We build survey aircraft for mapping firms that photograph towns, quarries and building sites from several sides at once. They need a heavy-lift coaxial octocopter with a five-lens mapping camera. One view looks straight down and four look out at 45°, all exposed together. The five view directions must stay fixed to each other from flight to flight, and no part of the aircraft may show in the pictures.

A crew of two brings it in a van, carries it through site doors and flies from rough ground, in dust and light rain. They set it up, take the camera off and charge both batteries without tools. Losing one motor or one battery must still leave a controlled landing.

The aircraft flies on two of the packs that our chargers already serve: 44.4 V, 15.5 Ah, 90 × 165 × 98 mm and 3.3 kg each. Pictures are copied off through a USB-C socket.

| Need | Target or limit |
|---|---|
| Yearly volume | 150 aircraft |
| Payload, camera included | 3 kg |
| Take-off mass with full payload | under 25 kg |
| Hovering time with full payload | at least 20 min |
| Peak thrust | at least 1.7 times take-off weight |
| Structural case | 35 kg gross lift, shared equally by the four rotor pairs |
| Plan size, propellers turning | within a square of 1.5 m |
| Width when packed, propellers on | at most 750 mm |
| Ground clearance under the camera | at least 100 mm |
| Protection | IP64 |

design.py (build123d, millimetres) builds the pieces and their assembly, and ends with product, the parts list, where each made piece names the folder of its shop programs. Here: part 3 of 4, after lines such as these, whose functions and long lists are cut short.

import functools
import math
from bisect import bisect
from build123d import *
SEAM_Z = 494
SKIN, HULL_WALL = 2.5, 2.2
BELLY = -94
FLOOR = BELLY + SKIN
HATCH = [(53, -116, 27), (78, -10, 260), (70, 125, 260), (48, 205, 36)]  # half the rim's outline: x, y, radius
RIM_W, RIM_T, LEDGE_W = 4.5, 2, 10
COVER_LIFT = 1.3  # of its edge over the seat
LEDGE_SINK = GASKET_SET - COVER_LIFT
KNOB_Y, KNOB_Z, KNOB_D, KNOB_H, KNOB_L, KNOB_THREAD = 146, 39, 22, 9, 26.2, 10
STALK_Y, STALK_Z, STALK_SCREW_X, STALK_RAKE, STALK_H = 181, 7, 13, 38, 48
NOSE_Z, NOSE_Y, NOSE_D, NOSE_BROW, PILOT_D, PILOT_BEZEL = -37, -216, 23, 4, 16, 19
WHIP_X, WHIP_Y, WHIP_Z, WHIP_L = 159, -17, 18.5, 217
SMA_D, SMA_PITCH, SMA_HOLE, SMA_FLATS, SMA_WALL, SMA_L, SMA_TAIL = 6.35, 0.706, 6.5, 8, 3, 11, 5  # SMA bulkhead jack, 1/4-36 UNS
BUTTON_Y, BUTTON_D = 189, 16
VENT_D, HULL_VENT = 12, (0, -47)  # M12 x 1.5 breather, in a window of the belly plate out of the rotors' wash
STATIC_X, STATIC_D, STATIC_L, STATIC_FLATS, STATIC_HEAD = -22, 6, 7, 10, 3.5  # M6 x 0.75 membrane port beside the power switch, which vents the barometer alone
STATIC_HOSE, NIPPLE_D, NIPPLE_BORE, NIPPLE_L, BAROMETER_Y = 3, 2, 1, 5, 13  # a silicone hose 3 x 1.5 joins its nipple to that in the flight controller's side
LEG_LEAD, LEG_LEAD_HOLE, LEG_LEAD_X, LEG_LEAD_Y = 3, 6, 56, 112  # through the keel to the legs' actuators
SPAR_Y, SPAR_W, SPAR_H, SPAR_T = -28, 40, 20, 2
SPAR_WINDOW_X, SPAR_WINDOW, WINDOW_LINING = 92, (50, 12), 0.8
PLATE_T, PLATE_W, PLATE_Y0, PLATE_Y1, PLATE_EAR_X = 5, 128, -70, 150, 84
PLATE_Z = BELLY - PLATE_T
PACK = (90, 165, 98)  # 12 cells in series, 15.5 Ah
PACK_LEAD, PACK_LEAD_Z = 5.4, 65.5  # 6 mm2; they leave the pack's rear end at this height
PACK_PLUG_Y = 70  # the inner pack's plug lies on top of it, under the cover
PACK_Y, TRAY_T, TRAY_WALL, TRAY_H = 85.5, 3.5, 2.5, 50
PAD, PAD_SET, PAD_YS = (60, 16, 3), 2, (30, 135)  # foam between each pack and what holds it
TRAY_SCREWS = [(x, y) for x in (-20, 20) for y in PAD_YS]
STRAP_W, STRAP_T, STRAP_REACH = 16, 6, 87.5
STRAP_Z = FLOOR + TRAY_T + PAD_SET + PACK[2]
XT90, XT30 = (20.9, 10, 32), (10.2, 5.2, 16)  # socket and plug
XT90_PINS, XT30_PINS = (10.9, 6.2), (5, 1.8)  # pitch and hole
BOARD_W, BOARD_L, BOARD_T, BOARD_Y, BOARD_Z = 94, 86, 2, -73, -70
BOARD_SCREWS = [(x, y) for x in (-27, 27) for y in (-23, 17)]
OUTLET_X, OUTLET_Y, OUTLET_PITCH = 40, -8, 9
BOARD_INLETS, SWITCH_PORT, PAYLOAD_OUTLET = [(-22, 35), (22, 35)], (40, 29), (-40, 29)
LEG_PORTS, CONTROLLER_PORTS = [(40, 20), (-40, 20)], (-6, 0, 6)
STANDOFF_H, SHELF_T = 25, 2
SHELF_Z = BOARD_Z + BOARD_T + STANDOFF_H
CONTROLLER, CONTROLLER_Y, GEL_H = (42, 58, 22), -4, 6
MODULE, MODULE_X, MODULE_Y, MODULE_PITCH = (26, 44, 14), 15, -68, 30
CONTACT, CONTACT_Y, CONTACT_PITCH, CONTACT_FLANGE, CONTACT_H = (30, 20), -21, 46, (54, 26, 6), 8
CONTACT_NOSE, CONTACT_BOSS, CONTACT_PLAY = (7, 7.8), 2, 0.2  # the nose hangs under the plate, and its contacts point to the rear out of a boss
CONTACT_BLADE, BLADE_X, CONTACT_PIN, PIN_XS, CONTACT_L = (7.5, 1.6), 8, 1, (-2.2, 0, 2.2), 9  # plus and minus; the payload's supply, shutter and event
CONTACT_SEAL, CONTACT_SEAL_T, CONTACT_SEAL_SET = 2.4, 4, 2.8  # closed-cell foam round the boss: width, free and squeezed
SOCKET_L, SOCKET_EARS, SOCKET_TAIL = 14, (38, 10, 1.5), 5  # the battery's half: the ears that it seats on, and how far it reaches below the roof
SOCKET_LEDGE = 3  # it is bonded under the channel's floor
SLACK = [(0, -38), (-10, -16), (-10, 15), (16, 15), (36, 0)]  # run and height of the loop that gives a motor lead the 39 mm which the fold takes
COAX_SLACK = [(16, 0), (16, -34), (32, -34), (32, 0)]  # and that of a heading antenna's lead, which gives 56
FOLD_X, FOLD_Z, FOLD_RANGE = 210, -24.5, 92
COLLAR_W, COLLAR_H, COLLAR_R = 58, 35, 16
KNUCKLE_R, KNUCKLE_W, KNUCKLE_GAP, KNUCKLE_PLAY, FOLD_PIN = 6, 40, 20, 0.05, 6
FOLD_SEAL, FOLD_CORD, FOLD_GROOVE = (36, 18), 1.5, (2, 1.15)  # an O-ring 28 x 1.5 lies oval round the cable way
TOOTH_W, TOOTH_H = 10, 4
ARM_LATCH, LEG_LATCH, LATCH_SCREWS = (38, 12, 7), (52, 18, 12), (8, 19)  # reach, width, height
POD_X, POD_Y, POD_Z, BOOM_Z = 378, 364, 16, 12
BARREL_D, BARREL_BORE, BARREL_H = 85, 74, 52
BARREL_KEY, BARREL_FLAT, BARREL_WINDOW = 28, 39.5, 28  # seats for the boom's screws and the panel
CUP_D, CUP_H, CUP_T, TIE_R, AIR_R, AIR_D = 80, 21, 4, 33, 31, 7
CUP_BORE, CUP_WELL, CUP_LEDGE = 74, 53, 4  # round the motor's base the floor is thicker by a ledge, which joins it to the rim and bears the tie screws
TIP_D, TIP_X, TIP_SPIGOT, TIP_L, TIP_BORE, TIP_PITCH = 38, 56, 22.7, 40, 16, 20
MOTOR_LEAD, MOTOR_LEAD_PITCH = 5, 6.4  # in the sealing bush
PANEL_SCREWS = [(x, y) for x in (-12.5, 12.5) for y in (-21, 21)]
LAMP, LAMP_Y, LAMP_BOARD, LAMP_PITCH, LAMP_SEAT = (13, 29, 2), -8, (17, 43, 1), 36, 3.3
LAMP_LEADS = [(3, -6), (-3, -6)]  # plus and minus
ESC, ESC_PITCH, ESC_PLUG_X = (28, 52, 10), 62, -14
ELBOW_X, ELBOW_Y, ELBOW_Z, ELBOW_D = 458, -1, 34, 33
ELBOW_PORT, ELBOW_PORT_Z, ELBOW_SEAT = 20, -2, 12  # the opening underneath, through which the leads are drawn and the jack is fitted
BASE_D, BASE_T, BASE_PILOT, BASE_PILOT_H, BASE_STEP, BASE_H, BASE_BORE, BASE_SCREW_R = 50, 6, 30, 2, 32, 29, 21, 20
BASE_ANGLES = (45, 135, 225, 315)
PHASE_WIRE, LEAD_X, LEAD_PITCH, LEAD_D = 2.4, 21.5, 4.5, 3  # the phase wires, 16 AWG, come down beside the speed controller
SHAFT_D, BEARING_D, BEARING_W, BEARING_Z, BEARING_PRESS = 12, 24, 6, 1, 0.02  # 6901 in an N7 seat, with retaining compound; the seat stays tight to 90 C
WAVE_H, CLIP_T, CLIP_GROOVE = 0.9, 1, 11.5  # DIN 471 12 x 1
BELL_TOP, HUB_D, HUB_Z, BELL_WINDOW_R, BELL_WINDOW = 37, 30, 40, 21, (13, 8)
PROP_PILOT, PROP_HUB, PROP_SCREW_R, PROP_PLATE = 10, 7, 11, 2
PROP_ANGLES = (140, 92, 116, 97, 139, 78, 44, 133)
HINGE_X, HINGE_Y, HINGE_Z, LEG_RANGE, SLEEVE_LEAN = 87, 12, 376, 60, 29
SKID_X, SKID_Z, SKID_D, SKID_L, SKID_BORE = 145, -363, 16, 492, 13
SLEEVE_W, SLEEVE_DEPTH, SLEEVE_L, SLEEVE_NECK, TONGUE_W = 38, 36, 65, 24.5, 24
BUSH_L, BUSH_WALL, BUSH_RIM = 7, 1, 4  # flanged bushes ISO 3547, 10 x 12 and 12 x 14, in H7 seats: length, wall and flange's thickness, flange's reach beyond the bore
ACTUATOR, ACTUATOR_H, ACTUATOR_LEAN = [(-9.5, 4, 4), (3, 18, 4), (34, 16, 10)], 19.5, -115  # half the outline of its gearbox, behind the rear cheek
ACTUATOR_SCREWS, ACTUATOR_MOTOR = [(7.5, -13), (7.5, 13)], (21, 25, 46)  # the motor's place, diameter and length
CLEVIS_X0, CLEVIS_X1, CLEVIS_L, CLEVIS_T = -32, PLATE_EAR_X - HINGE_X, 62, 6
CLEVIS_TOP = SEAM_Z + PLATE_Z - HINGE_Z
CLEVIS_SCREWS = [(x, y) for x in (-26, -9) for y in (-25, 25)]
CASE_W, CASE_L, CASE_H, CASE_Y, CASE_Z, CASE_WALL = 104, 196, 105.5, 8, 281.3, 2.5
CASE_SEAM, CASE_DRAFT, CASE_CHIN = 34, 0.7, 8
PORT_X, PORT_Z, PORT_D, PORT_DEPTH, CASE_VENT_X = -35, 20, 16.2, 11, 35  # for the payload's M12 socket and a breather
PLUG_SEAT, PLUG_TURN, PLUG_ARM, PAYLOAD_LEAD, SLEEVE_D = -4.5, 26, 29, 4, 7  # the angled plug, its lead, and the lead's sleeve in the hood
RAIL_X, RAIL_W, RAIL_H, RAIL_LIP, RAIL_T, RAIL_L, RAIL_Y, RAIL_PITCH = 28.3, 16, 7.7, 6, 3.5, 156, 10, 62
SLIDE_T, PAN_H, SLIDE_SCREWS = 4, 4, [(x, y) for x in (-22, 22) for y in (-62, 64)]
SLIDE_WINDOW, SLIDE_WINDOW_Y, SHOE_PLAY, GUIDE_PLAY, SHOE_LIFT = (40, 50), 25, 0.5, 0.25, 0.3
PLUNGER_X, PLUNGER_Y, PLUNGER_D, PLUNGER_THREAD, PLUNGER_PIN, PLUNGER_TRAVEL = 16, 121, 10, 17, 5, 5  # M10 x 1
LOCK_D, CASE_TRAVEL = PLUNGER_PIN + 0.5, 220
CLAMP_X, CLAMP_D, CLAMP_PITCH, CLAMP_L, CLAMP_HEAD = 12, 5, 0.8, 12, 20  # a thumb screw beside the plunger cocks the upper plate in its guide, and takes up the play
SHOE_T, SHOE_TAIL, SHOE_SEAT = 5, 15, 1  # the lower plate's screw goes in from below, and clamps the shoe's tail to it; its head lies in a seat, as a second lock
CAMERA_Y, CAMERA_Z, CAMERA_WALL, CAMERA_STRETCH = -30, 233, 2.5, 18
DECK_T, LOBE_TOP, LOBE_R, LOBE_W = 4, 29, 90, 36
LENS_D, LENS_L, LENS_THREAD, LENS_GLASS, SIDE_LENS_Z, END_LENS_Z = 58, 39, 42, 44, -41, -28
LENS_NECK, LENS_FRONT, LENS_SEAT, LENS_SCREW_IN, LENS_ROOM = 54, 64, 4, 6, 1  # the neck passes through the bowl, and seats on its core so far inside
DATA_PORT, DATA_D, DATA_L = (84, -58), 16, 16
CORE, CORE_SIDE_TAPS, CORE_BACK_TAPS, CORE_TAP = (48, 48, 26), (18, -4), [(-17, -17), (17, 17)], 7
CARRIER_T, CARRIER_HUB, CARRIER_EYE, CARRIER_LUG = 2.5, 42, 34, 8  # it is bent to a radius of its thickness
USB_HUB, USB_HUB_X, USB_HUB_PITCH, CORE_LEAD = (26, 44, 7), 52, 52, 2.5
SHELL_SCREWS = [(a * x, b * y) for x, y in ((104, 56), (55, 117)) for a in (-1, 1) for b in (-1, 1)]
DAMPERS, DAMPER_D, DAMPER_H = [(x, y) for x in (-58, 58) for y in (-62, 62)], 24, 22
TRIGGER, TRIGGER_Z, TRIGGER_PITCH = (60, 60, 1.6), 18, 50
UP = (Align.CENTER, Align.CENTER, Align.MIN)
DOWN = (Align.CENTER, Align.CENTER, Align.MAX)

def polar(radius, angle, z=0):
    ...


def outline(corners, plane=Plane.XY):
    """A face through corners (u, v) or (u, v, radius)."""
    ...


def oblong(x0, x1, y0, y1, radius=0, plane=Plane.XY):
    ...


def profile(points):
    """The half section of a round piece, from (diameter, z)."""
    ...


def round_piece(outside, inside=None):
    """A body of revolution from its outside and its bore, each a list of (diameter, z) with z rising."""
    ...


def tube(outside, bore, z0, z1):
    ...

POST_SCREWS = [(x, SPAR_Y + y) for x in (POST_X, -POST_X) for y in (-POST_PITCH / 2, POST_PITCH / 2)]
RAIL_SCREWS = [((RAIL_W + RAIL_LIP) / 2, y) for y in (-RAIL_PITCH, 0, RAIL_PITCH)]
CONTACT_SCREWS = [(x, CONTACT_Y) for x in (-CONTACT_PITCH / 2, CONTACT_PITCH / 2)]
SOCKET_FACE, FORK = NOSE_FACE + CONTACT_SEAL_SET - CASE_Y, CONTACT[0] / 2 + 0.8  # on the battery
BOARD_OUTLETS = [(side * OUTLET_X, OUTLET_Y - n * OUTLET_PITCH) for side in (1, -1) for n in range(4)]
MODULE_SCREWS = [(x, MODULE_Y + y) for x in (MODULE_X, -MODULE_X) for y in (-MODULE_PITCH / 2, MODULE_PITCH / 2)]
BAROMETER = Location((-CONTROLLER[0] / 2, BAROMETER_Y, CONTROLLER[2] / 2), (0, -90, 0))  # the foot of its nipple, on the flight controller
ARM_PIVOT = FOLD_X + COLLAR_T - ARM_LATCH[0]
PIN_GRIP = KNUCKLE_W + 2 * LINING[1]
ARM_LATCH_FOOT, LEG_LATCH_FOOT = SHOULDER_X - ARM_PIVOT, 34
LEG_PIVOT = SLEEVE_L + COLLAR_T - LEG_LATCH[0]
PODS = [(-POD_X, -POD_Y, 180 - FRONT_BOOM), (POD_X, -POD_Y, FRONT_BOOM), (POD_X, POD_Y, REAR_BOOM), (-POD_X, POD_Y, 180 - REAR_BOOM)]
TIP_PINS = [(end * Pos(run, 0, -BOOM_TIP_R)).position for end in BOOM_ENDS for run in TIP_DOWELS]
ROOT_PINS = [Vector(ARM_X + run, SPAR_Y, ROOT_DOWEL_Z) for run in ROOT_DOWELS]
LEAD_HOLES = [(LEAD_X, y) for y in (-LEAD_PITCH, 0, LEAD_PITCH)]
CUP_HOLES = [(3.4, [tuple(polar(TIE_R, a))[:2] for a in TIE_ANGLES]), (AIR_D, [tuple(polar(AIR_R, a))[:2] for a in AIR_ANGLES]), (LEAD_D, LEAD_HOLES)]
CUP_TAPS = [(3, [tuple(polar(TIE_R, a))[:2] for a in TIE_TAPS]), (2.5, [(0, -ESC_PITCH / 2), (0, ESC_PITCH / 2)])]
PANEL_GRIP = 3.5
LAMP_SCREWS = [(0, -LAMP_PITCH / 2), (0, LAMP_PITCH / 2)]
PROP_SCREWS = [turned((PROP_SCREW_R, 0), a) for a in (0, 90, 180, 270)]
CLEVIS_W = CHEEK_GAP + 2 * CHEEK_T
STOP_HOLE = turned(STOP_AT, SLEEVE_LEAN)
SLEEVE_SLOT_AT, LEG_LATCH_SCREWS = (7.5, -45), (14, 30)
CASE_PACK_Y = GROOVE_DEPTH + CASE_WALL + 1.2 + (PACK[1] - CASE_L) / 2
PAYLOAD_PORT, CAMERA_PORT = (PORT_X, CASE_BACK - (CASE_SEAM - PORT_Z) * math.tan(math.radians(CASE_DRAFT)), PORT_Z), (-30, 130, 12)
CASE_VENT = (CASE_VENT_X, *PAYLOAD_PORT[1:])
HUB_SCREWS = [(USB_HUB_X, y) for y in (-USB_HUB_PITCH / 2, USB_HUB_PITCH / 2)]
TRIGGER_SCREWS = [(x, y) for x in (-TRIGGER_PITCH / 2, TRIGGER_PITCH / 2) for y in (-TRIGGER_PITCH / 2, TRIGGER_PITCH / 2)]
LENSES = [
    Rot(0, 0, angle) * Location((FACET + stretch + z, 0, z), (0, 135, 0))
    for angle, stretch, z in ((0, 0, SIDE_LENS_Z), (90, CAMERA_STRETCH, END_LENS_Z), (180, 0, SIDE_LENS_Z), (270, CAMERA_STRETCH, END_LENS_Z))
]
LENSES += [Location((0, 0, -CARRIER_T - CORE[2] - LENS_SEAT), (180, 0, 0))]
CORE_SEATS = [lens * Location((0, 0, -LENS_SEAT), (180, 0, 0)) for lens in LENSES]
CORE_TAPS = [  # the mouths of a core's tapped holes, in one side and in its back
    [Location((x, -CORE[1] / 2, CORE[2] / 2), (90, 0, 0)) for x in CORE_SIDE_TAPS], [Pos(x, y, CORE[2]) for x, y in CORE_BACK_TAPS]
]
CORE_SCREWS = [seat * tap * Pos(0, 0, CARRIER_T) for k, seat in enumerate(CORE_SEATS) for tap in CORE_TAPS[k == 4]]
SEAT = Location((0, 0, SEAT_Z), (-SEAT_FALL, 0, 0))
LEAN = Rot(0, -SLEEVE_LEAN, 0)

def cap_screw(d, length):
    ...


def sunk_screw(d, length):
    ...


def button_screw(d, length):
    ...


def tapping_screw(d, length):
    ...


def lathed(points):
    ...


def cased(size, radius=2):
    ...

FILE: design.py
def make_breather():
    with BuildPart() as breather:
        with BuildSketch():
            RegularPolygon(8.5, 6, major_radius=False)
        extrude(amount=3)
        add(lathed([(0, -10), (VENT_D, -10), (VENT_D, 3), (15, 3), (15, 6, 1.5), (0, 6)]))
        Cylinder(3, 10, align=DOWN, mode=Mode.SUBTRACT)
    return breather.part


def make_static_port():
    """Its head stands on z = 0. The membrane and the slots that lead to it are not drawn"""
    with BuildPart() as port:
        with BuildSketch():
            RegularPolygon(STATIC_FLATS / 2, 6, major_radius=False)
        extrude(amount=STATIC_HEAD)
        Cylinder(STATIC_D / 2, STATIC_L, align=DOWN)
        Cylinder(NIPPLE_D / 2, STATIC_L + NIPPLE_L, align=DOWN)
        Cylinder(NIPPLE_BORE / 2, STATIC_L + NIPPLE_L, align=DOWN, mode=Mode.SUBTRACT)
    return port.part


def make_elbow_plug():
    return lathed([(0, -1.2), (ELBOW_PORT + 3, -1.2), (ELBOW_PORT + 3, 0), (ELBOW_PORT + 0.5, 0), (ELBOW_PORT + 0.5, 3), (ELBOW_PORT - 1, 4), (0, 4)])


def make_lead_grommet():
    hole, lead = LEG_LEAD_HOLE + 0.3, LEG_LEAD
    return lathed([(lead, -1.5), (9, -1.5), (9, 0), (hole, 0), (hole, SKIN), (7.5, SKIN), (5.5, SKIN + 2), (lead, SKIN + 2)])


def make_clamp_screw():
    return lathed([(0, -CLAMP_L), (CLAMP_D - 1, -CLAMP_L), (CLAMP_D, 0.5 - CLAMP_L), (CLAMP_D, 0), (CLAMP_HEAD, 0, 0.5), (CLAMP_HEAD, 4, 0.5), (0, 4)])


def make_data_socket():
    """Its cap is drawn shut."""
    return lathed([(0, -DATA_L), (DATA_D, -DATA_L), (DATA_D, 0), (20, 0), (20, 2), (18, 2), (18, 5, 1), (0, 5)])


def panel_nut(d, flats, height):
    with BuildPart() as nut:
        with BuildSketch():
            RegularPolygon(flats / 2, 6, major_radius=False)
            Circle(d / 2, mode=Mode.SUBTRACT)
        extrude(amount=-height)
    return nut.part


def thin_nut():
    with BuildPart() as nut:
        with BuildSketch():
            RegularPolygon(8, 6, major_radius=False)
            Circle(PLUNGER_D / 2, mode=Mode.SUBTRACT)
        extrude(amount=5)
        revolve(profile([(0, 0), (16, 0), (18.5, 1), (18.5, 4), (16, 5), (0, 5)]), Axis.Z, mode=Mode.INTERSECT)
    return nut.part


def make_power_button():
    return lathed(
        [(0, -26), (14, -26), (14, -15), (BUTTON_D, -15), (BUTTON_D, 0), (18, 0), (18, 1.2), (16.4, 2), (12.2, 2), (12.2, 1), (12, 1), (12, 2.3), (0, 2.3)]
    )


def make_payload_socket():
    """M12, coding A; its contacts are sunk in the insert."""
    return lathed([(0, -PORT_DEPTH), (16, -PORT_DEPTH), (16, 0), (20, 0), (20, 3.6), (19.2, 4), (12, 4), (12, -5), (8.4, -5), (8.4, 3.5), (0, 3.5)])


def make_payload_plug():
    """Its lead leaves along +y. Body and screw ring are drawn as one"""
    with BuildPart() as body:
        revolve(
            profile(
                [(8.7, 0), (11.2, 0), (12, 0.4), (12, 8.5), (20, 8.5), (20, 14), (19, 14), (19, PLUG_TURN + 9.5, 6), (0, PLUG_TURN + 9.5), (0, 9), (8.7, 9)]
            ),
            Axis.Z
        )
        with Locations(Location((0, 0, PLUG_TURN), (-90, 0, 0))):
            add(round_piece([(17.4, 0), (17.4, PLUG_ARM - 1), (15.4, PLUG_ARM)]))
    return body.part


def o_ring(bore, cord):
    with BuildPart() as ring:
        Torus((bore + cord) / 2, cord / 2)
    return ring.part


def make_fold_seal():
    """Its groove's floor lies on z = 0."""
    path = Pos(0, 0, FOLD_CORD / 2) * SlotOverall(*FOLD_SEAL).wire()
    with BuildPart() as seal:
        with BuildSketch(Plane(path @ 0, z_dir=path % 0)):
            Circle(FOLD_CORD / 2)
        sweep(path=path)
    return seal.part

def make_spar_grommet():
    """It lines the spar's window, where the leads slide as the arm folds. Its flange lies on z = 0."""
    with BuildPart() as grommet:
        for wider, length in ((4, 1), (0, -SPAR_T - 0.5)):
            with BuildSketch():
                SlotOverall(*[size + wider for size in SPAR_WINDOW])
                SlotOverall(*[size - 2 * WINDOW_LINING for size in SPAR_WINDOW], mode=Mode.SUBTRACT)
            extrude(amount=length)
    return grommet.part


def make_battery_pad():
    with BuildPart() as pad:
        Box(*PAD, align=UP)
    return pad.part


def make_outer_ring():
    return lathed(
        [(16, 0.3), (20.2, 0.3), (20.2, 0), (BEARING_D, 0), (BEARING_D, BEARING_W), (20.2, BEARING_W), (20.2, BEARING_W - 0.3), (16, BEARING_W - 0.3)]
    )


def make_circlip():
    inner = CLIP_GROOVE / 2
    with BuildPart() as clip:
        with BuildSketch():
            with Locations((0, 0.36)):
                Circle(inner + 1.44)
            Rectangle(10, inner + 2.4, align=(Align.CENTER, Align.MAX))
            Circle(inner + 3.3, mode=Mode.INTERSECT)
            Circle(inner, mode=Mode.SUBTRACT)
            Rectangle(3.3, 12, align=(Align.CENTER, Align.MAX), mode=Mode.SUBTRACT)
            with Locations((-3.35, -6.5), (3.35, -6.5)):
                Circle(0.85, mode=Mode.SUBTRACT)
        extrude(amount=CLIP_T)
    return clip.part


def make_fold_nut():
    with BuildPart() as nut:
        with BuildSketch():
            RegularPolygon(5, 6, major_radius=False)
        extrude(amount=5.2)
        revolve(profile([(0, 0), (10, 0), (11.6, 0.62), (11.6, 4.58), (10, 5.2), (0, 5.2)]), Axis.Z, mode=Mode.INTERSECT)
        revolve(profile([(0, 5.2), (9.4, 5.2), (9.4, 6.3), (8, 7), (0, 7)]), Axis.Z)
        Hole(FOLD_PIN / 2)
    return nut.part


def eared_case(size, pitch, ear, hole):
    """Its mounting face lies on z = 0."""
    with BuildPart() as case:
        add(cased(size))
        with BuildSketch():
            SlotCenterToCenter(pitch, 7, rotation=90)
        extrude(amount=ear)
        with GridLocations(0, pitch, 1, 2):
            Cylinder(hole / 2, 6, mode=Mode.SUBTRACT)
    return case.part


def make_flight_controller():
    with BuildPart() as controller:
        add(cased(CONTROLLER, 4))
        with Locations((0, -CONTROLLER[1] / 2, 8), (0, CONTROLLER[1] / 2, 8)):
            with GridLocations(12, 0, 3, 1):
                Box(9, 1, 4, mode=Mode.SUBTRACT)  # keyed sockets
        with Locations(BAROMETER):
            add(tube(NIPPLE_D, NIPPLE_BORE, 0, NIPPLE_L))
    return controller.part


def make_module():
    with BuildPart() as module:
        add(cased(MODULE))
        with GridLocations(0, MODULE_PITCH, 1, 2):
            Cylinder(1.25, 6, align=UP, mode=Mode.SUBTRACT)
    return module.part


def contact_face(inset=0):
    """The face on which plug and socket meet, round its middle."""
    wide, high = CONTACT[0] / 2 - inset, CONTACT_NOSE[1] / 2 - inset
    return oblong(-wide, wide, -high, high, 0.5)


def contacts(length):
    """Two blades and three pins, from that face along z."""
    with BuildPart() as poles:
        with Locations((-BLADE_X, 0), (BLADE_X, 0)):
            Box(*CONTACT_BLADE, length, align=UP)
        with Locations(*[(x, 0) for x in PIN_XS]):
            Cylinder(CONTACT_PIN / 2, length, align=UP)
    return poles.part


def make_contact_block():
    """Its flange lies on z = 0. Its contacts float in the nose."""
    plate, (wide, long), (deep, high) = -SKIN - PLATE_T, (size / 2 for size in CONTACT), CONTACT_NOSE
    face = Location((0, deep - long, plate - CONTACT_PLAY - high / 2), (-90, 0, 0))
    with BuildPart() as block:
        add(cased(CONTACT_FLANGE, 1.5))
        extrude(oblong(-wide, wide, -long, long, 1, Plane.XY.offset(CONTACT_H)), plate - CONTACT_H)
        extrude(oblong(-wide, wide, -long, deep - long, 1, Plane.XY.offset(plate)), -CONTACT_PLAY - high)
        extrude(face * contact_face(CONTACT_SEAL), CONTACT_BOSS)
        add(face * contacts(CONTACT_BOSS + CONTACT_L))
        with GridLocations(CONTACT_PITCH, 0, 2, 1):
            Cylinder(1.5, CONTACT_FLANGE[2] - 0.7, align=UP, mode=Mode.SUBTRACT)
    return block.part


def make_contact_gasket():
    """It is squeezed between the plug's nose and the socket as the battery slides home, and shuts all five contacts in. It is drawn free, in the middle of its gap."""
    with BuildPart() as gasket:
        extrude(contact_face(), CONTACT_SEAL_T)
        extrude(contact_face(CONTACT_SEAL), CONTACT_SEAL_T, mode=Mode.SUBTRACT)
    return gasket.part


def make_contact_pad():
    """Its face lies on y = 0, and its ears under the case's roof, at z = 0. The live springs are sunk in blind pockets, where nothing else can touch them."""
    top, wide = CASE_WALL + RAIL_H - RAIL_T - CONTACT_PLAY, CONTACT[0] / 2
    with BuildPart() as pad:
        extrude(oblong(-wide, wide, 0, SOCKET_L, 0, Plane.XY.offset(top)), -top - SOCKET_TAIL)
        with Locations((0, SOCKET_L - SOCKET_EARS[1] / 2)):
            Box(*SOCKET_EARS, align=DOWN)
        extrude(oblong(-wide, wide, -SOCKET_LEDGE, 0, 0, Plane.XY.offset(-PAN_H)), PAN_H - SOCKET_TAIL)
        add(Location((0, 0, top - CONTACT_NOSE[1] / 2), (-90, 0, 0)) * contacts(CONTACT_L + 1), mode=Mode.SUBTRACT)
    return pad.part


def make_standoff():
    with BuildPart() as standoff:
        with BuildSketch():
            RegularPolygon(2.75, 6, major_radius=False)
        extrude(amount=STANDOFF_H)
        Cylinder(1.5, 6, align=DOWN)
        with Locations((0, 0, STANDOFF_H)):
            Hole(1.5, 8)
    return standoff.part


def plug(size):
    """Of the XT series; the bevelled end is the key. Socket and plug are drawn mated, as one piece"""
    long, wide, high = size
    with BuildPart() as pair:
        extrude(oblong(-long / 2, long / 2, -wide / 2, wide / 2), high)
        chamfer(pair.edges().filter_by(Axis.Z).group_by(Axis.X)[-1], wide / 3)
    return pair.part


def make_grommet():
    """It shuts the boom off from the vented pod, and is slit so that it goes round both motor leads once their plugs are through; the slit is left off"""
    with BuildPart() as bush:
        revolve(profile([(0, -1.5), (19, -1.5), (19, 0), (TIP_BORE + 0.6, 0), (TIP_BORE + 0.6, 9), (TIP_BORE - 1, 10), (0, 10)]), Axis.Z)
        with GridLocations(0, MOTOR_LEAD_PITCH, 1, 2):
            Cylinder(MOTOR_LEAD / 2, 24, mode=Mode.SUBTRACT)
    return bush.part


def latch_base(size, screws, foot, hole):
    _, wide, high = size
    with BuildPart() as base:
        extrude(oblong(-high / 2, foot, 1.3 - wide / 2, wide / 2 - 1.3, 1), 1.2)
        with Locations(Location((0, 0, high / 2), (90, 0, 0))):
            Cylinder(high / 2 - 1.4, wide - 2.6)  # holds the spring
            Cylinder(1, wide)
        Box(high - 4, wide - 2.6, high / 2, align=UP)
        with BuildSketch():
            with Locations(*[(x, 0) for x in screws]):
                add(hole)
        extrude(amount=1.2, mode=Mode.SUBTRACT)
    return base.part


def make_arm_latch_base():
    """Its foot ends on the shoulder fitting's lug; the screws only keep it down."""
    return latch_base(ARM_LATCH, LATCH_SCREWS, ARM_LATCH_FOOT, Circle(1.7))


def make_leg_latch_base():
    """By its slots the claw is set against its tooth."""
    return latch_base(LEG_LATCH, LEG_LATCH_SCREWS, LEG_LATCH_FOOT, SlotOverall(4.8, 3.2))


def latch_lever(size, screws):
    """Its claw bears at x = reach; the ramp in front of the claw lifts it over the tooth."""
    reach, wide, high = size
    under = TOOTH_H + 0.3
    with BuildPart() as lever:
        extrude(
            outline(
                [
                    (-high / 2, 0.5, high / 2 - 0.6), (reach - 9, 0.5), (reach - 7, under), (reach, under), (reach, 0.8), (reach + 1.3, 0.8),
                    (reach + 4.5, under), (reach + 7, under + 1), (reach + 7, under + 2.7), (reach - 10, high), (-high / 2, high, high / 2 - 0.2)
                ],
                Plane.XZ
            ),
            wide / 2, both=True
        )
        extrude(oblong(-high, reach - 11, 1.2 - wide / 2, wide / 2 - 1.2), high - 1.2, mode=Mode.SUBTRACT)
        extrude(oblong(0, reach, 1.2 - wide / 2, wide / 2 - 1.2), under, mode=Mode.SUBTRACT)
        extrude(oblong(-high, 0, 1.2 - wide / 2, wide / 2 - 1.2), high, mode=Mode.SUBTRACT)
        with Locations(Location((0, 0, high / 2), (90, 0, 0))):
            Cylinder(1.04, wide, mode=Mode.SUBTRACT)
        with Locations(*[(x, 0, high) for x in screws]):
            Hole(3)
    return lever.part


def make_plunger_body():
    with BuildPart() as body:
        Cylinder(PLUNGER_D / 2, PLUNGER_THREAD, align=DOWN)
        with BuildSketch():
            RegularPolygon(6.5, 6, major_radius=False)
        extrude(amount=6)
        Cylinder(PLUNGER_PIN / 2 + 0.03, 60, mode=Mode.SUBTRACT)
    return body.part


def make_plunger_pin():
    tip = -PLUNGER_THREAD - PLUNGER_TRAVEL
    return lathed([(0, tip), (PLUNGER_PIN - 0.8, tip), (PLUNGER_PIN, tip + 0.4), (PLUNGER_PIN, 6.3), (13, 6.3), (13, 12), (21, 18), (21, 26.3, 5), (0, 26.3)])


SMA_BASE = [(0, SMA_L - SMA_WALL), (SMA_D, SMA_L - SMA_WALL), (SMA_D, 2), (9.8, 2), (9.8, 0)]  # an aerial's thread, and the room for the jack's nut


def make_whip():
    return lathed(SMA_BASE + [(14, 0), (14, 3), (12, 4), (12, 40), (6, 43), (6, 63), (4, 65), (4, WHIP_L - 16), (6, WHIP_L - 15), (6, WHIP_L, 2), (0, WHIP_L)])


def make_heading_antenna():
    return lathed(SMA_BASE + [(32, 0), (32, 4), (30, 5), (30, 7), (31, 8), (31, 19), (26, 22), (25, 58, 1.5), (0, 58)])


def make_pilot_camera():
    return lathed([(0, -32), (PILOT_D, -32), (PILOT_D, 0), (PILOT_BEZEL, 0), (PILOT_BEZEL, 2, 0.6), (12, 2), (12, 1.2), (13, 1.2), (13, -1), (0, -1)])


def make_pilot_glass():
    return lathed([(0, -1), (13, -1), (13, 1.2), (0, 1.2)])


def make_lens():
    d, rear = LENS_D, -LENS_SEAT - LENS_SCREW_IN
    side = [(30, rear), (LENS_THREAD, rear), (LENS_THREAD, -LENS_SEAT), (LENS_NECK, -LENS_SEAT), (LENS_NECK, 4)]
    for z in (5, 14, 23):  # grip rings
        side += [(d, z), (d, z + 7), (d - 2, z + 7.5), (d - 2, z + 8.5)]
    return lathed(
        side + [
            (LENS_FRONT, LENS_L - 5), (LENS_FRONT, LENS_L), (d + 2, LENS_L), (LENS_GLASS - 3, LENS_L - 6), (LENS_GLASS - 3, LENS_L - 7), (LENS_GLASS, LENS_L - 7.5),
            (LENS_GLASS, LENS_L - 12), (30, LENS_L - 12)
        ]
    )


def make_lens_glass():
    with BuildPart() as glass:
        Cylinder(LENS_GLASS / 2, 10, align=UP)
        with Locations((0, 0, 8)):
            Sphere(70, align=DOWN, mode=Mode.INTERSECT)
    return glass.part


def make_camera_core():
    with BuildPart() as core:
        add(cased(CORE, 3))
        Cylinder(LENS_THREAD / 2, LENS_SCREW_IN + 2, align=UP, mode=Mode.SUBTRACT)
        with Locations(*CORE_TAPS[0], *CORE_TAPS[1]):
            Hole(1.5, CORE_TAP)
    return core.part


def make_camera_damper():
    d, h = DAMPER_D, DAMPER_H
    return lathed([(0, 7), (4, 7), (4, 0), (d, 0), (d, 3), (d - 7, 4), (d, 9), (d, h - 9), (d - 7, h - 4), (d, h - 3), (d, h), (4, h), (4, h - 7), (0, h - 7)])


# Places


def within(places, *spots):
    return [place * spot for place in places for spot in spots]


def at(places, piece):
    return [place * piece for place in places]


def spots(points, z, turn=Rot()):
    return [Pos(x, y, z) * turn for x, y in points]


def flanks(x, y, z):
    """The left place, and the right one, which is turned half round."""
    return [Location((side * x, y, z), (0, 0, 90 - 90 * side)) for side in (1, -1)]


OVER, TO_FRONT, TO_REAR = Rot(180, 0, 0), Rot(90, 0, 0), Rot(-90, 0, 0)
FRAME = Pos(0, 0, SEAM_Z)
COVER, NOSE = FRAME * SEAT, FRAME * Pos(0, NOSE_Y, NOSE_Z) * TO_FRONT
STALK = COVER * Pos(0, STALK_Y, STALK_Z)
ANTENNA_HEAD = STALK * Pos(0, STALK_RAKE, STALK_H)
BUTTON, STATIC_PORT = spots([(0, BUTTON_Y), (STATIC_X, BUTTON_Y)], SEAM_Z + BELLY, OVER)
POWER_BOARD, SHELF = FRAME * Pos(0, BOARD_Y, BOARD_Z), FRAME * Pos(0, BOARD_Y, SHELF_Z)
FLIGHT_CONTROLLER = SHELF * Pos(0, CONTROLLER_Y, SHELF_T + GEL_H)
INLETS, OUTLETS = ([POWER_BOARD * Location((x, y, BOARD_T), (0, 0, 180 * (x < 0))) for x, y in places] for places in (BOARD_INLETS, BOARD_OUTLETS))
PACK_PLUG = FRAME * Location((BOARD_INLETS[0][0], PACK_PLUG_Y, STRAP_Z + XT90[1] / 2), (-90, 0, 180))
STRAP, STRAP_ENDS = FRAME * Pos(0, PACK_Y, STRAP_Z), [(0, -STRAP_REACH), (0, STRAP_REACH)]
RAILS, SHOULDERS = flanks(RAIL_X, RAIL_Y, SEAM_Z + PLATE_Z), flanks(FOLD_X, SPAR_Y, SEAM_Z)
FOLD_PINS = spots([(side * FOLD_X, SPAR_Y - PIN_GRIP / 2) for side in (1, -1)], SEAM_Z + FOLD_Z, TO_FRONT)
FOLD_BRAKES = within(FOLD_PINS, Pos(0, 0, -PIN_GRIP) * OVER)
ARM_LATCHES = flanks(ARM_PIVOT, SPAR_Y, SEAM_Z + COLLAR_H / 2)
WHIPS, ELBOWS = flanks(WHIP_X, WHIP_Y, SEAM_Z + WHIP_Z), flanks(ELBOW_X, ELBOW_Y, SEAM_Z + ELBOW_Z)
ELBOW_PORTS = flanks(ELBOW_X, ELBOW_Y, SEAM_Z + ELBOW_PORT_Z)
ROOT_DOWEL_SEATS, TIP_DOWEL_SEATS = ([FRAME * Pos(side * p.X, p.Y, p.Z) for side in (1, -1) for p in pins] for pins in (ROOT_PINS, TIP_PINS))
BARRELS = [Location((x, y, SEAM_Z + POD_Z), (0, 0, heading)) for x, y, heading in PODS]
BOOM_AXES = within(BARRELS, Location((0, 0, BOOM_Z - POD_Z), (0, 90, 0)))
PANELS = within(BARRELS, Location(Plane((-BARREL_FLAT, 0, 0), x_dir=(0, -1, 0), z_dir=(-1, 0, 0))))
LAMPS = within(PANELS, Pos(0, LAMP_Y, LAMP_SEAT - LAMP_BOARD[2]))
MOTORS = within(BARRELS, Pos(0, 0, BARREL_H / 2), OVER * Pos(0, 0, BARREL_H / 2))
ROTORS = [Pos(motor.position) * Rot(0, 0, angle) * Rot(180 * (k % 2), 0, 0) for k, (motor, angle) in enumerate(zip(MOTORS, PROP_ANGLES))]
CONTROLLERS = within(MOTORS, Pos(0, 0, -CUP_T) * OVER)
CONTROLLER_PLUGS = within(CONTROLLERS, Location(Plane((ESC_PLUG_X, 0, ESC[2] + XT30[1] / 2), x_dir=(0, 1, 0), z_dir=(1, 0, 0))))
BEARING_SEATS = Pos(0, 0, BEARING_Z), Pos(0, 0, BASE_H - BEARING_W)
HINGES = flanks(HINGE_X, HINGE_Y, HINGE_Z)
ACTUATORS, LEG_SHAFTS = (
    [
        Location(Plane((side * HINGE_X, HINGE_Y + CLEVIS_W / 2, HINGE_Z), x_dir=(side * lean.X, 0, lean.Y), z_dir=(0, 1, 0)))
        for side in (1, -1)
    ]
    for lean in (polar(1, ACTUATOR_LEAN), polar(1, SLEEVE_LEAN))
)
STOP_PINS = spots([(side * (HINGE_X + STOP_HOLE[0]), HINGE_Y + CLEVIS_W / 2) for side in (1, -1)], HINGE_Z + STOP_HOLE[1], TO_FRONT)
LEG_LATCHES = within(HINGES, LEAN * Location((SLEEVE_W / 2, 0, -LEG_PIVOT), (0, 90, 0)))
SKIDS = within(HINGES, Pos(SKID_X, 0, SKID_Z) * TO_FRONT)
SKID_ENDS = within(SKIDS, Rot(), OVER)
CASE, CAMERA = Pos(0, CASE_Y, CASE_Z), Pos(0, CAMERA_Y, CAMERA_Z)
SLIDES = [CASE * Pos(0, 0, CASE_H + PAN_H), CASE * Pos(0, 0, -PAN_H) * Rot(0, 180, 0)]
PLUNGERS = within(SLIDES, Pos(-PLUNGER_X, PLUNGER_Y, SLIDE_T - PLUNGER_THREAD) * OVER)
CLAMPS = [SLIDES[0] * Pos(CLAMP_X, PLUNGER_Y, RAIL_H - RAIL_T - CLAMP_L) * OVER, SLIDES[1] * Pos(CLAMP_X, PLUNGER_Y, SLIDE_T + SHOE_LIFT + SHOE_T - SHOE_SEAT)]
SOCKET, CASE_BREATHER = (CASE * Location(place, (-90 - CASE_DRAFT, 0, 0)) for place in (PAYLOAD_PORT, CASE_VENT))
BREATHERS = [FRAME * Pos(*HULL_VENT, BELLY) * OVER, CASE_BREATHER]
PLUG, KNOB = SOCKET * Pos(0, 0, PLUG_SEAT), FRAME * Pos(0, KNOB_Y, KNOB_Z)
PADS = [FRAME * Pos(0, y, FLOOR + TRAY_T) for y in PAD_YS] + within(
    [CASE * Pos(0, 0, CASE_WALL + PACK[2])], Pos(0, SLIDE_SCREWS[0][1]),
    *[Location((x, CASE_PACK_Y + (PACK[1] - PAD[0]) / 2 - 2, 0), (0, 0, 90)) for x, _ in SLIDE_SCREWS[1::2]]
)
BARRELS_OF_LENSES = within([CAMERA], *LENSES)
CORES = within([CAMERA], *CORE_SEATS)
TRIGGER_BOARD, DATA_HUB, DATA_SOCKET = CAMERA * Pos(0, 0, TRIGGER_Z) * OVER, CAMERA * Pos(USB_HUB_X, 0, TRIGGER_Z) * OVER, CAMERA * Pos(*DATA_PORT, DECK_T)
# Machine screws go in with medium threadlocker. The slide and damper screws have a dry locking patch instead, as the liquid cracks PC-ABS and ASA
SCREWS = {  # name: standard, diameter, length, places
    "Post screw": ("ISO4762", 4, 12, spots(POST_SCREWS, SEAM_Z - SPAR_H / 2 + SPAR_T)),
    "Plate screw": ("ISO10642", 4, 16, spots(POST_SCREWS, SEAM_Z + PLATE_Z, OVER)),
    "Tray screw": ("ISO10642", 4, 10, spots(TRAY_SCREWS, SEAM_Z + FLOOR + TRAY_T)),
    "Rail screw": ("ISO10642", 4, 12, within(RAILS, *spots(RAIL_SCREWS, -RAIL_H, OVER))),
    "Strap screw": ("ISO7380", 3, 10, within([STRAP], *spots(STRAP_ENDS, STRAP_T))),
    "Contact screw": ("ISO10642", 3, 12, spots(CONTACT_SCREWS, SEAM_Z + PLATE_Z, OVER)),
    "Shelf screw": ("ISO7380", 3, 6, within([SHELF], *spots(BOARD_SCREWS, SHELF_T))),
    "Module screw": ("ISO4762", 2.5, 6, within([SHELF], *spots(MODULE_SCREWS, 0, OVER))),
    "Stalk screw": ("TAPPING", 2.9, 13, within([COVER], *spots([(-STALK_SCREW_X, STALK_Y), (STALK_SCREW_X, STALK_Y)], COVER_LIFT, OVER))),
    "Arm latch screw": ("ISO7380", 3, 6, within(ARM_LATCHES, *[Pos(x, 0, 1.2) for x in LATCH_SCREWS])),
    "Pod screw": ("ISO4762", 4, 12, within(BOOM_AXES, *[place * Pos(0, 0, BARREL_BORE / 2) * OVER for place in GridLocations(TIP_PITCH, TIP_PITCH, 2, 2)])),
    "Panel screw": ("ISO4762", 2.5, 8, within(PANELS, *spots(PANEL_SCREWS, PANEL_GRIP))),
    "Lamp screw": ("TAPPING", 2, 5, within(LAMPS, *spots(LAMP_SCREWS, 0, OVER))),
    "Tie screw": ("ISO4762", 3, 60, within(MOTORS, *spots(CUP_HOLES[0][1], CUP_LEDGE))),
    "Motor screw": ("ISO10642", 4, 10, within(MOTORS, *[Pos(polar(BASE_SCREW_R, a, -CUP_T)) * OVER for a in BASE_ANGLES])),
    "Controller screw": ("ISO4762", 2.5, 6, within(CONTROLLERS, *spots(CUP_TAPS[1][1], 2))),
    "Propeller screw": ("ISO4762", 3, 16, within(ROTORS, *spots(PROP_SCREWS, HUB_Z + PROP_HUB + PROP_PLATE))),
    "Clevis screw": ("ISO4762", 4, 10, within(HINGES, *spots(CLEVIS_SCREWS, CLEVIS_TOP - CLEVIS_T, OVER))),
    "Actuator screw": ("ISO4762", 4, 25, within(ACTUATORS, *spots(ACTUATOR_SCREWS, ACTUATOR_H))),
    "Leg latch screw": ("ISO7380", 3, 6, within(LEG_LATCHES, *[Pos(x, 0, 1.2) for x in LEG_LATCH_SCREWS])),
    "Slide screw": ("ISO10642", 4, 8, within(SLIDES, *spots(SLIDE_SCREWS, SLIDE_T))),
    "Shoe screw": ("ISO4762", 4, 10, within([CAMERA], *spots(DAMPERS, DECK_T + DAMPER_H + 4))),
    "Damper screw": ("ISO4762", 4, 12, within([CAMERA], *spots(DAMPERS, -CARRIER_T, OVER))),
    "Core screw": ("ISO4762", 3, 8, within([CAMERA], *CORE_SCREWS)),
    "Hood screw": ("TAPPING", 2.9, 13, within([CAMERA], *spots(SHELL_SCREWS, DECK_T))),
    "Trigger screw": ("TAPPING", 2.9, 9.5, within([TRIGGER_BOARD], *spots(TRIGGER_SCREWS, TRIGGER[2]))),
    "Hub screw": ("TAPPING", 2.9, 9.5, within([CAMERA], *spots(HUB_SCREWS, TRIGGER_Z - TRIGGER[2], OVER))),
}


def screws(name):
    standard, d, length, places = SCREWS[name]
    return at(places, {"ISO4762": cap_screw, "ISO10642": sunk_screw, "ISO7380": button_screw, "TAPPING": tapping_screw}[standard](d, length))


# Words of the product

RED, RED_PLASTIC, BLACK, ANODISED, SILVER = "#dc1410 paint", "#dc1410 plastic", "black plastic", "black", "aluminium"
SIDES = ("left", "right")
ROTOR_NAMES = [f"{pod} {level} rotor" for pod in ("front right", "front left", "rear left", "rear right") for level in ("upper", "lower")]
PODS_OF = ((1, 2), (0, 3))
CLEVISES = ("Leg clevis-1", "Leg counter clevis-1")
FOLD_BRAKE = ("Keyed washer", "Disc spring pack", "Fold nut")


def made(name, material, finish, **more):
    return {name: {"folder": name.lower().replace(" ", "_"), "material": material, "finish": finish, **more}}


def bought(name, what, material, finish, grams, *threads, **more):
    return {name: {"bought": what, "material": material, "finish": finish, "grams": grams, **({"threads": list(threads)} if threads else {}), **more}}


def thread(male, d, pitch, start, end, x=0, y=0):
    return {"male": male, "d": d, "pitch": pitch, "from": [x, y, start], "to": [x, y, end]}


def tapped(d, pitch, mouth, depth):
    return {"male": False, "d": d, "pitch": pitch, "from": point(mouth, 0, 0, 0), "to": point(mouth, 0, 0, -depth)}


def copies(name, count=1, group=0):
    """The copies of a piece in one of several like groups."""
    return [f"{name}-{group * count + k + 1}" for k in range(count)]


def one(name, k=0):
    return f"{name}-{k + 1}"


def point(place, *local):
    return [round(v, 2) for v in (place * Pos(*local)).position]


def way(place, *local):
    return [round(v, 4) for v in (place * Pos(*local)).position - place.position]


def put(names, direction=(0, 0, 1), travel=30):
    return {"put": [names] if isinstance(names, str) else names, "from": list(direction), "travel": travel}


def group(name, steps, direction=(0, 0, 1), travel=30):
    return [{"group": name, "steps": steps}, put("@" + name, direction, travel)]


def drive_in(name, groups=1, k=0):
    """The screws of one of several like groups."""
    _, _, length, places = SCREWS[name]
    count = len(places) // groups
    return put(copies(name, count, k), way(places[k * count], 0, 0, 1), length + 12)


def propeller(k):
    return one("Lower propeller" if k % 2 else "Upper propeller", k // 2)


def motor_steps(k):
    out, back = way(MOTORS[k], 0, 0, 1), way(MOTORS[k], 0, 0, -1)
    rings = [[one("Bearing outer ring", n), one("Bearing inner ring", n)] for n in (2 * k, 2 * k + 1)]
    rotor = [put(one("Motor bell", k)), put(one("Motor shaft", k), out, 50), put(one("Magnet ring", k), back)]
    steps = [
        put(one("Motor base", k)), put(rings[0], back), put(rings[1], out), put(one("Stator", k), out), *group(f"bell {k + 1}", rotor, out, 45),
        put(one("Wave washer", k), back), put(one("Circlip", k), back), put(one("Motor cup", k), back), drive_in("Motor screw", 8, k),
        put(one("Speed controller", k), back), drive_in("Controller screw", 8, k), put(one("Motor plug", k + 8), back)
    ]
    return group(f"motor {k + 1}", steps, out, 40)


def pod_steps(k):
    out = way(PANELS[k], 0, 0, 1)
    panel = [put(one("Pod panel", k)), put(one("Lamp window", k), out), put(one("Lamp board", k), way(PANELS[k], 0, 0, -1)), drive_in("Lamp screw", 4, k)]
    return [
        put(one("Pod barrel", k), out), drive_in("Pod screw", 4, k), put(one("Grommet", k), way(BOOM_AXES[k], 0, 0, -1), 15), *motor_steps(2 * k),
        *motor_steps(2 * k + 1), drive_in("Tie screw", 8, 2 * k), drive_in("Tie screw", 8, 2 * k + 1), *group(f"panel {k + 1}", panel, out),
        drive_in("Panel screw", 4, k)
    ]


def arm_steps(k):
    side, out = SIDES[k].title(), way(SHOULDERS[k], 1, 0, 0)
    below = (0, 0, -1)
    steps = [
        put(one(f"{side} arm")), put(one("Arm fitting", k), way(SHOULDERS[k], -1, 0, 0), 50), put(copies("Root dowel", 2, k), below, 15),
        *[put(one("Tip insert", n), way(BOOM_AXES[n], 0, 0, -1), 50) for n in PODS_OF[k]], put(copies("Tip dowel", 4, k), below, 10),
        put(one("Antenna jack", k + 2), below, 50), put(one("Jack nut", k + 2)), put(one("Elbow plug", k), below, 10), put(one("Heading antenna", k)),
        *[step for n in PODS_OF[k] for step in pod_steps(n)]
    ]
    return [
        put(one("Fold seal", k), out, 10), *group(f"{SIDES[k]} arm", steps, out),
        *group(f"{SIDES[k]} pin", [put(one("Fold pin", k)), put(one("Fold lining", 2 * k), (0, 1, 0), 65)], (0, -1, 0), 65), put(one("Cross pin", k), out, 20),
        *[put(copy, (0, 1, 0), 20) for copy in (one("Fold lining", 2 * k + 1), *[one(name, k) for name in FOLD_BRAKE])],
        put([one("Arm latch base", k), one("Arm latch lever", k)]), drive_in("Arm latch screw", 2, k)
    ]


def leg_steps(k):
    ends = [way(SKID_ENDS[2 * k + n], 0, 0, 1) for n in (0, 1)]
    down = way(HINGES[k] * LEAN, 0, 0, -1)
    bushes = [{"put": [one(name, k)], "path": [[0, y, 0], [0, 0, -40]]} for name, y in (("Leg bush", BUSH_L + 1), ("Drive bush", -BUSH_L - 1))]
    skid = [
        put(one("Leg half", k)), put(one("Leg counter half", k), ends[1]), put(one("Skid tube", k), ends[0], 320),
        *[put(one(name, 2 * k + n), ends[n], 230) for name in ("Skid collar", "Skid cap") for n in (0, 1)]
    ]
    return [
        *group(f"{SIDES[k]} clevis", [put(CLEVISES[k]), *bushes, put(one("Stop pin", k), (0, -1, 0), 45)], (0, 0, -1)), drive_in("Clevis screw", 2, k),
        put(one("Leg sleeve", k), way(HINGES[k], 1, 0, 0), 60), put([one("Leg actuator", k), one("Actuator shaft", k)], (0, 1, 0), 45),
        drive_in("Actuator screw", 2, k), *group(f"{SIDES[k]} leg", skid, down, 45),
        put([one("Leg latch base", k), one("Leg latch lever", k)], way(LEG_LATCHES[k], 0, 0, 1)), drive_in("Leg latch screw", 2, k)
    ]

def fuselage_steps():
    shelf = [put("Avionics shelf-1"), put(copies("Gel pad", 4)), put("Flight controller-1"), put(["Receiver-1", "Radio-1"]), drive_in("Module screw")]
    upper = [put("Upper skin-1"), put(copies("Latch insert", 4)), put(copies("Antenna jack", 2), (0, 0, -1), 20), put(copies("Jack nut", 2))]
    return [
        put("Lower skin-1"), put(copies("Board insert", 4)), put("Left brace-1", (1, 0, -0.5), 60), put("Right brace-1", (-1, 0, -0.5), 60),
        put("Nose boss-1", (0, -1, 0)), put(["Pilot camera-1", "Pilot glass-1"], (0, -1, 0), 40), put("Power button-1", (0, 0, -1)), put("Button nut-1"),
        put("Breather-1", (0, 0, -1)), put("Breather nut-1"), put("Static port-1", (0, 0, -1)), put("Static nut-1"), put(copies("Lead grommet", 2), (0, 0, -1), 10),
        put("Belly plate-1", (0, 0, -1)), put(copies("Spar post", 2), travel=100), drive_in("Plate screw"), put("Battery tray-1", travel=100),
        drive_in("Tray screw"), put(copies("Battery pad", 2), travel=100), put(copies("Strap insert", 2)), put("Contact block-1", travel=100),
        drive_in("Contact screw"), put("Contact gasket-1", (0, 1, 0), 15),
        *group("power board", [put("Power board-1"), put(copies("Pack plug", 2) + copies("Motor plug", 8))], travel=80),
        put(copies("Standoff", 4)), *group("shelf", shelf, travel=50), drive_in("Shelf screw"),
        *group("spar", [put("Spar-1"), put(copies("Spar grommet", 2), (0, -1, 0), 10)]), drive_in("Post screw"),
        *[put(one("Shoulder fitting", k), way(SHOULDERS[k], 1, 0, 0), 45) for k in (0, 1)], *group("upper skin", upper),
        put("Hatch rim-1"), put("Hatch gasket-1"), put(copies("Battery rail", 2), (0, 0, -1)), drive_in("Rail screw")
    ]


def closing_steps():
    up, down = way(COVER, 0, 0, 1), way(COVER, 0, 0, -1)
    cover = [put("Antenna stalk-1"), put("Compass-1", up), put("Antenna cap-1", up), put("Cover-1", down), drive_in("Stalk screw")]
    hook = {
        "put": ["@cover"], "turn": {"at": point(COVER, 0, HATCH[0][1] + LEDGE_W, -LEDGE_SINK - SKIN), "axis": [1, 0, 0], "angle": 3},
        "path": [way(COVER, 0, 5, 0), [0, 0, 60]]
    }
    case = [
        put("Battery base-1"), put(["Payload socket-1", "Breather-2"], (0, 1, 0)), put(["Socket nut-1", "Breather nut-2"], (0, -1, 0), 20),
        put("Battery pack-2", travel=50), put(copies("Battery pad", 5)[2:]),
        *group("battery shell", [put("Battery shell-1"), put("Contact pad-1", (0, 0, -1), 20)], travel=80),
        *[
            step for k, out in enumerate(((0, 0, 1), (0, 0, -1)))
            for step in (put(copies("Slide insert", 4, k), out), put(one("Slide plate", k), out), drive_in("Slide screw", 2, k))
        ]
    ]
    lenses = [put([one("Lens", k), one("Lens glass", k)], way(lens, 0, 0, 1), 55) for k, lens in enumerate(BARRELS_OF_LENSES)]
    bowl = [put("Camera bowl-1"), *[put(one("Lens guard", k), way(lens, 0, 0, 1)) for k, lens in enumerate(BARRELS_OF_LENSES[:4])]]
    carrier = [
        put("Camera carrier-1"),
        *[step for k, lens in enumerate(BARRELS_OF_LENSES) for step in (put(one("Camera core", k), way(lens, 0, 0, 1), 40), drive_in("Core screw", 5, k))],
        lenses[4]
    ]
    camera = [
        put("Camera hood-1"), put("Lead sleeve-1", (0, 1, 0), 20), put("Data socket-1"), put("Data nut-1", (0, 0, -1), 20),
        put(["Trigger board-1", "Data hub-1"], (0, 0, -1)), drive_in("Trigger screw"), drive_in("Hub screw"), put(copies("Camera damper", 4)),
        *group("carrier", carrier, (0, 0, -1)), drive_in("Damper screw"), *group("bowl", bowl, (0, 0, -1), 90), drive_in("Hood screw"), *lenses[:4],
        put("Payload shoe-1"), drive_in("Shoe screw")
    ]
    plunger = lambda k: group(
        f"plunger {k + 1}", [put([one("Plunger body", k), one("Plunger pin", k)]), put(one("Plunger nut", k), way(PLUNGERS[k], 0, 0, -1), 20)],
        way(PLUNGERS[k], 0, 0, 1), 12
    ) + [put(one("Clamp screw", k), way(CLAMPS[k], 0, 0, 1), 15)]
    propellers = [
        step for k in range(8)
        for step in (put(propeller(k), way(ROTORS[k], 0, 0, 1)), put(one("Propeller plate", k), way(ROTORS[k], 0, 0, 1)), drive_in("Propeller screw", 8, k))
    ]
    return [
        put("Battery pack-1", travel=130), put("Battery strap-1"), drive_in("Strap screw"), put("Pack plug-3"), {"group": "cover", "steps": cover}, hook,
        put("Knob seal-1"), put("Cover knob-1"), put(copies("Whip antenna", 2)), *group("belly battery", case, (0, 1, 0), CASE_TRAVEL),
        *plunger(0), *group("camera", camera, (0, -1, 0), 260), *plunger(1), put("Payload plug-1", way(PLUG, 0, 0, 1), 12), *propellers
    ]


def cable(d, colour, *corners):
    """Straight runs between corners (body, place), joined by bends of 3.3 diameters' radius."""
    ways = [(b - a).normalized() for (_, a), (_, b) in zip(corners, corners[1:])]
    through = [(*corners[0], ways[0])]
    for (body, place), a, b in zip(corners[1:], ways, ways[1:]):
        lead = 3.3 * d * math.tan(math.radians(a.get_angle(b)) / 2)
        through += [(body, place - a * lead, a), (body, place + b * lead, b)] if lead > 0.3 else [(body, place, a)]
    return {
        "d": d, "finish": f"{colour} rubber",
        "through": [[body, [round(v, 2) for v in place], [round(v, 4) for v in heading]] for body, place, heading in through + [(*corners[-1], ways[-1])]]
    }


def run(body, place, *points, side=1):
    return [(body, (place * Pos(side * x, y, z)).position) for x, y, z in points]


def arm_cables(k):
    """Four motor leads and two coaxial leads go in at the spar's window. The motor leads lie side by side through the fold."""
    side, arm, web, top = 1 - 2 * k, f"{SIDES[k]} arm", SPAR_Y - SPAR_W / 2 + 1, SHELF_Z + SHELF_T + MODULE[2]
    inboard, outboard = (functools.partial(run, body, FRAME, side=side) for body in ("fuselage", arm))
    (front, rear), tail = PODS_OF[k], SMA_WALL + SMA_TAIL
    aslant = lambda y, reach, z: tuple(Vector(OUTLET_X, y, z) + polar(reach, 45))
    found = []
    for n, (pod, level) in enumerate(((rear, 1), (rear, -1), (front, 1), (front, -1))):
        y, lane, off = BOARD_Y + OUTLET_Y - n * OUTLET_PITCH, 8.1 - 5.4 * n, 2.7 * level
        boom = [(434 - off, 3 + lane, 13), (452 - off, 48, 14), (432 - off, 160, 13)] if pod == rear else [
            (430 + off, 3 + lane, 13), (472 + off, -60, 14), (477 + off, -130, 14), (471 + off, -180, 14)
        ]
        hole = -side * level * MOTOR_LEAD_PITCH / 2
        deep, socket = BOOM_Z - POD_Z, level * (BARREL_H / 2 - CUP_T - ESC[2] - XT30[1] / 2)
        tip = [(TIP_X + (60 if pod == rear else 85), hole, deep), (25, hole, deep), (11, 0, socket), (ESC_PLUG_X + XT30[2], 0, socket)]
        found.append(
            cable(
                MOTOR_LEAD, "black",
                *inboard(
                    (OUTLET_X, y, BOARD_Z + BOARD_T + XT30[2]), *[aslant(y, *p) for p in SLACK], (OUTLET_X + SPAR_Y + lane - y, SPAR_Y + lane, 0),
                    (170, SPAR_Y + lane, 0)
                ),
                *outboard((250, SPAR_Y + lane, 0), (270, SPAR_Y + lane, 0), (340, 3 + lane, 9), *boom), *run(arm, BARRELS[pod], *tip)
            )
        )
    receiver, radio = run(
        "fuselage", FRAME, (MODULE_X + side * 7, -136, top), (MODULE_X + side * 7, -136, -6 * k)
    ), run("fuselage", FRAME, (side * 7 - MODULE_X, -124, top), (side * 7 - MODULE_X, -124, 20))
    found.append(
        cable(
            2, "brown", *receiver,
            *inboard(*[tuple(Vector(34, -123, z) + polar(reach, 45)) for reach, z in [(0, 0), *COAX_SLACK]], (117, SPAR_Y - 12, 0), (170, SPAR_Y - 12, 0)),
            *outboard((250, SPAR_Y - 12, 0), (274, SPAR_Y - 12, 0), (340, -8, 14), (ELBOW_X, ELBOW_Y, 19), (ELBOW_X, ELBOW_Y, ELBOW_Z - tail))
        )
    )
    found.append(
        cable(
            2, "brown", *radio,
            *inboard(
                *[aslant(BOARD_Y + OUTLET_Y - 2 * OUTLET_PITCH, *p) for p in ((0, 20), (17.5, 20), (38, 3.8))], (SPAR_WINDOW_X + WHIP_Y - web, WHIP_Y, 3.8),
                (WHIP_X, WHIP_Y, 3.8), (WHIP_X, WHIP_Y, WHIP_Z - tail)
            )
        )
    )
    for pod in PODS_OF[k]:
        found += [
            cable(1.2, colour, *run(arm, BARRELS[pod], (-ESC[0] / 2, -x, LAMP_Y + y), (LAMP_BOARD[2] - LAMP_SEAT - BARREL_FLAT, -x, LAMP_Y + y)))
            for colour, (x, y) in zip(("red", "black"), LAMP_LEADS)
        ]
        for motor in MOTORS[2 * pod:2 * pod + 2]:
            under = -CUP_T - 3.3 * PHASE_WIRE
            found += [
                cable(PHASE_WIRE, colour, *run(arm, motor, (ESC[0] / 2, y, under), (x, y, under), (x, y, BASE_T + 1)))
                for colour, (x, y) in zip(("red", "yellow", "blue"), LEAD_HOLES)
            ]
    return found


def power_cables():
    """The inner pack's leads turn up behind it to their plug; the belly pack's turn likewise, and run over it to its socket."""
    inside, belly = functools.partial(run, "fuselage", FRAME), functools.partial(run, "belly battery", CASE)
    (xa, y), (xb, _) = [(x, BOARD_Y + y) for x, y in BOARD_INLETS]
    inlet, turn, gap = BOARD_Z + BOARD_T + XT90[2], 3.5 * PACK_LEAD, PACK_Y - PACK[1] / 2 - 3.2
    rear, low, high = PACK_Y + PACK[1] / 2, STRAP_Z - PACK[2] + PACK_LEAD_Z - CASE_WALL, STRAP_Z + XT90[1] / 2
    case_rear, pan = CASE_PACK_Y + PACK[1] / 2, (CASE_H + PAN_H + PACK[2]) / 2
    found = []
    for colour, pin in (("red", -XT90_PINS[0] / 2), ("black", XT90_PINS[0] / 2)):
        x, pole = xa - pin, pin - 5.5
        found += [
            cable(PACK_LEAD, colour, *corners)
            for corners in (
                inside((x, rear, low), (x, rear + turn, low), (x, rear + turn, high), (x, PACK_PLUG_Y + XT90[2], high)),
                inside((x, PACK_PLUG_Y, high), (x, 55, high), (x, 35, 24), (x, gap, 24), (x, gap, -18), (x, y, -18), (x, y, inlet)),
                inside((pole, CONTACT_Y + 6, FLOOR + CONTACT_H), (pole, CONTACT_Y + 6, -18), (xb + pin, y, -18), (xb + pin, y, inlet)),
                belly(
                    (pole, case_rear, PACK_LEAD_Z), (pole, case_rear + turn, PACK_LEAD_Z), (pole, case_rear + turn, pan),
                    (pole, SOCKET_FACE + SOCKET_L, pan)
                )
            )
        ]
    (x, tail, z), lane = Vector(PAYLOAD_PORT) - Vector(0, PORT_DEPTH), case_rear + 5
    return found + [
        cable(1.5, "black", *belly((x, case_rear, z - 3), (x, tail, z - 3))),
        cable(2.5, "white", *belly((9, SOCKET_FACE + SOCKET_L, pan), (9, lane, pan), (9, lane, 42), (x, lane, 42), (x, lane, z + 2), (x, tail, z + 2)))
    ]


def fuselage_cables():
    inside, socket, deck = functools.partial(run, "fuselage", FRAME), BOARD_Z + BOARD_T + 7, SHELF_Z + SHELF_T
    nose, block = BOARD_Y + CONTROLLER_Y - CONTROLLER[1] / 2, FLOOR + CONTACT_H
    drop = lambda port, z: [(port[0], BOARD_Y + port[1], z), (port[0], BOARD_Y + port[1], socket)]
    found = [
        cable(3, "black", *inside((0, BUTTON_Y, BELLY + 26), (0, BUTTON_Y, -36), (49, 176, -36), (49, 8, -36), (44, -8, -36), *drop(SWITCH_PORT, -36))),
        cable(1.5, "red", *inside((4, CONTACT_Y - 2, block), (4, CONTACT_Y - 2, -72), (-38, CONTACT_Y - 2, -52), *drop(PAYLOAD_OUTLET, -52))),
        cable(1.5, "white", *inside((0, nose + CONTROLLER[1] - 0.5, deck + GEL_H + 8), (0, -36, deck + GEL_H + 8), (9, CONTACT_Y + 3, -60), (9, CONTACT_Y + 3, block))),
        cable(3, "black", *inside((0, NOSE_Y + 32, NOSE_Z), (0, NOSE_Y + 40, NOSE_Z), (-8, BOARD_Y + MODULE_Y - MODULE[1] / 2, deck + 7))),
        cable(
            2.5, "grey", *run("fuselage", STALK, (0, 32.6, STALK_H - 7), (0, 0.8, 0)),
            *inside((0, 181.5, 19.6), (14, 163, 19.6), (14, -62, 19.6), (14, -62, deck + GEL_H + CONTROLLER[2]))
        )
    ]
    found += [cable(3, "grey", *inside((x, BOARD_Y + CONTROLLER_Y, deck + GEL_H), (x, BOARD_Y + CONTROLLER_Y, socket))) for x in CONTROLLER_PORTS]
    found += [cable(3, "grey", *inside((x, nose + 0.5, deck + GEL_H + 8), (x, BOARD_Y + MODULE_Y + MODULE[1] / 2, deck + 10))) for x in (-12, 12)]
    place, _, length = ACTUATOR_MOTOR
    for side, actuator in zip((1, -1), ACTUATORS):
        hole = [(LEG_LEAD_X, LEG_LEAD_Y, z) for z in (BELLY - 12, -30)]
        found.append(
            cable(
                LEG_LEAD, "black", *run("fuselage", actuator, *[(place, 0, ACTUATOR_H + length + more) for more in (0, 12)]),
                *inside(*hole, (50, 10, -30), (44, -8, -30), *drop(LEG_PORTS[0], -30), side=side)
            )
        )
    return found


def static_hose():
    """It rises from its port under the tail, and runs forward beside the inner pack."""
    nipple = run("fuselage", FLIGHT_CONTROLLER * BAROMETER, (0, 0, NIPPLE_L + 11), (0, 0, NIPPLE_L))
    lane = [(x, y, -36) for x, y in ((STATIC_X, BUTTON_Y), (-50, 176), (-50, 4), (-35, -16))]
    return cable(STATIC_HOSE, "white", *run("fuselage", STATIC_PORT, (0, 0, -STATIC_L - NIPPLE_L)), *run("fuselage", FRAME, *lane), *nipple)
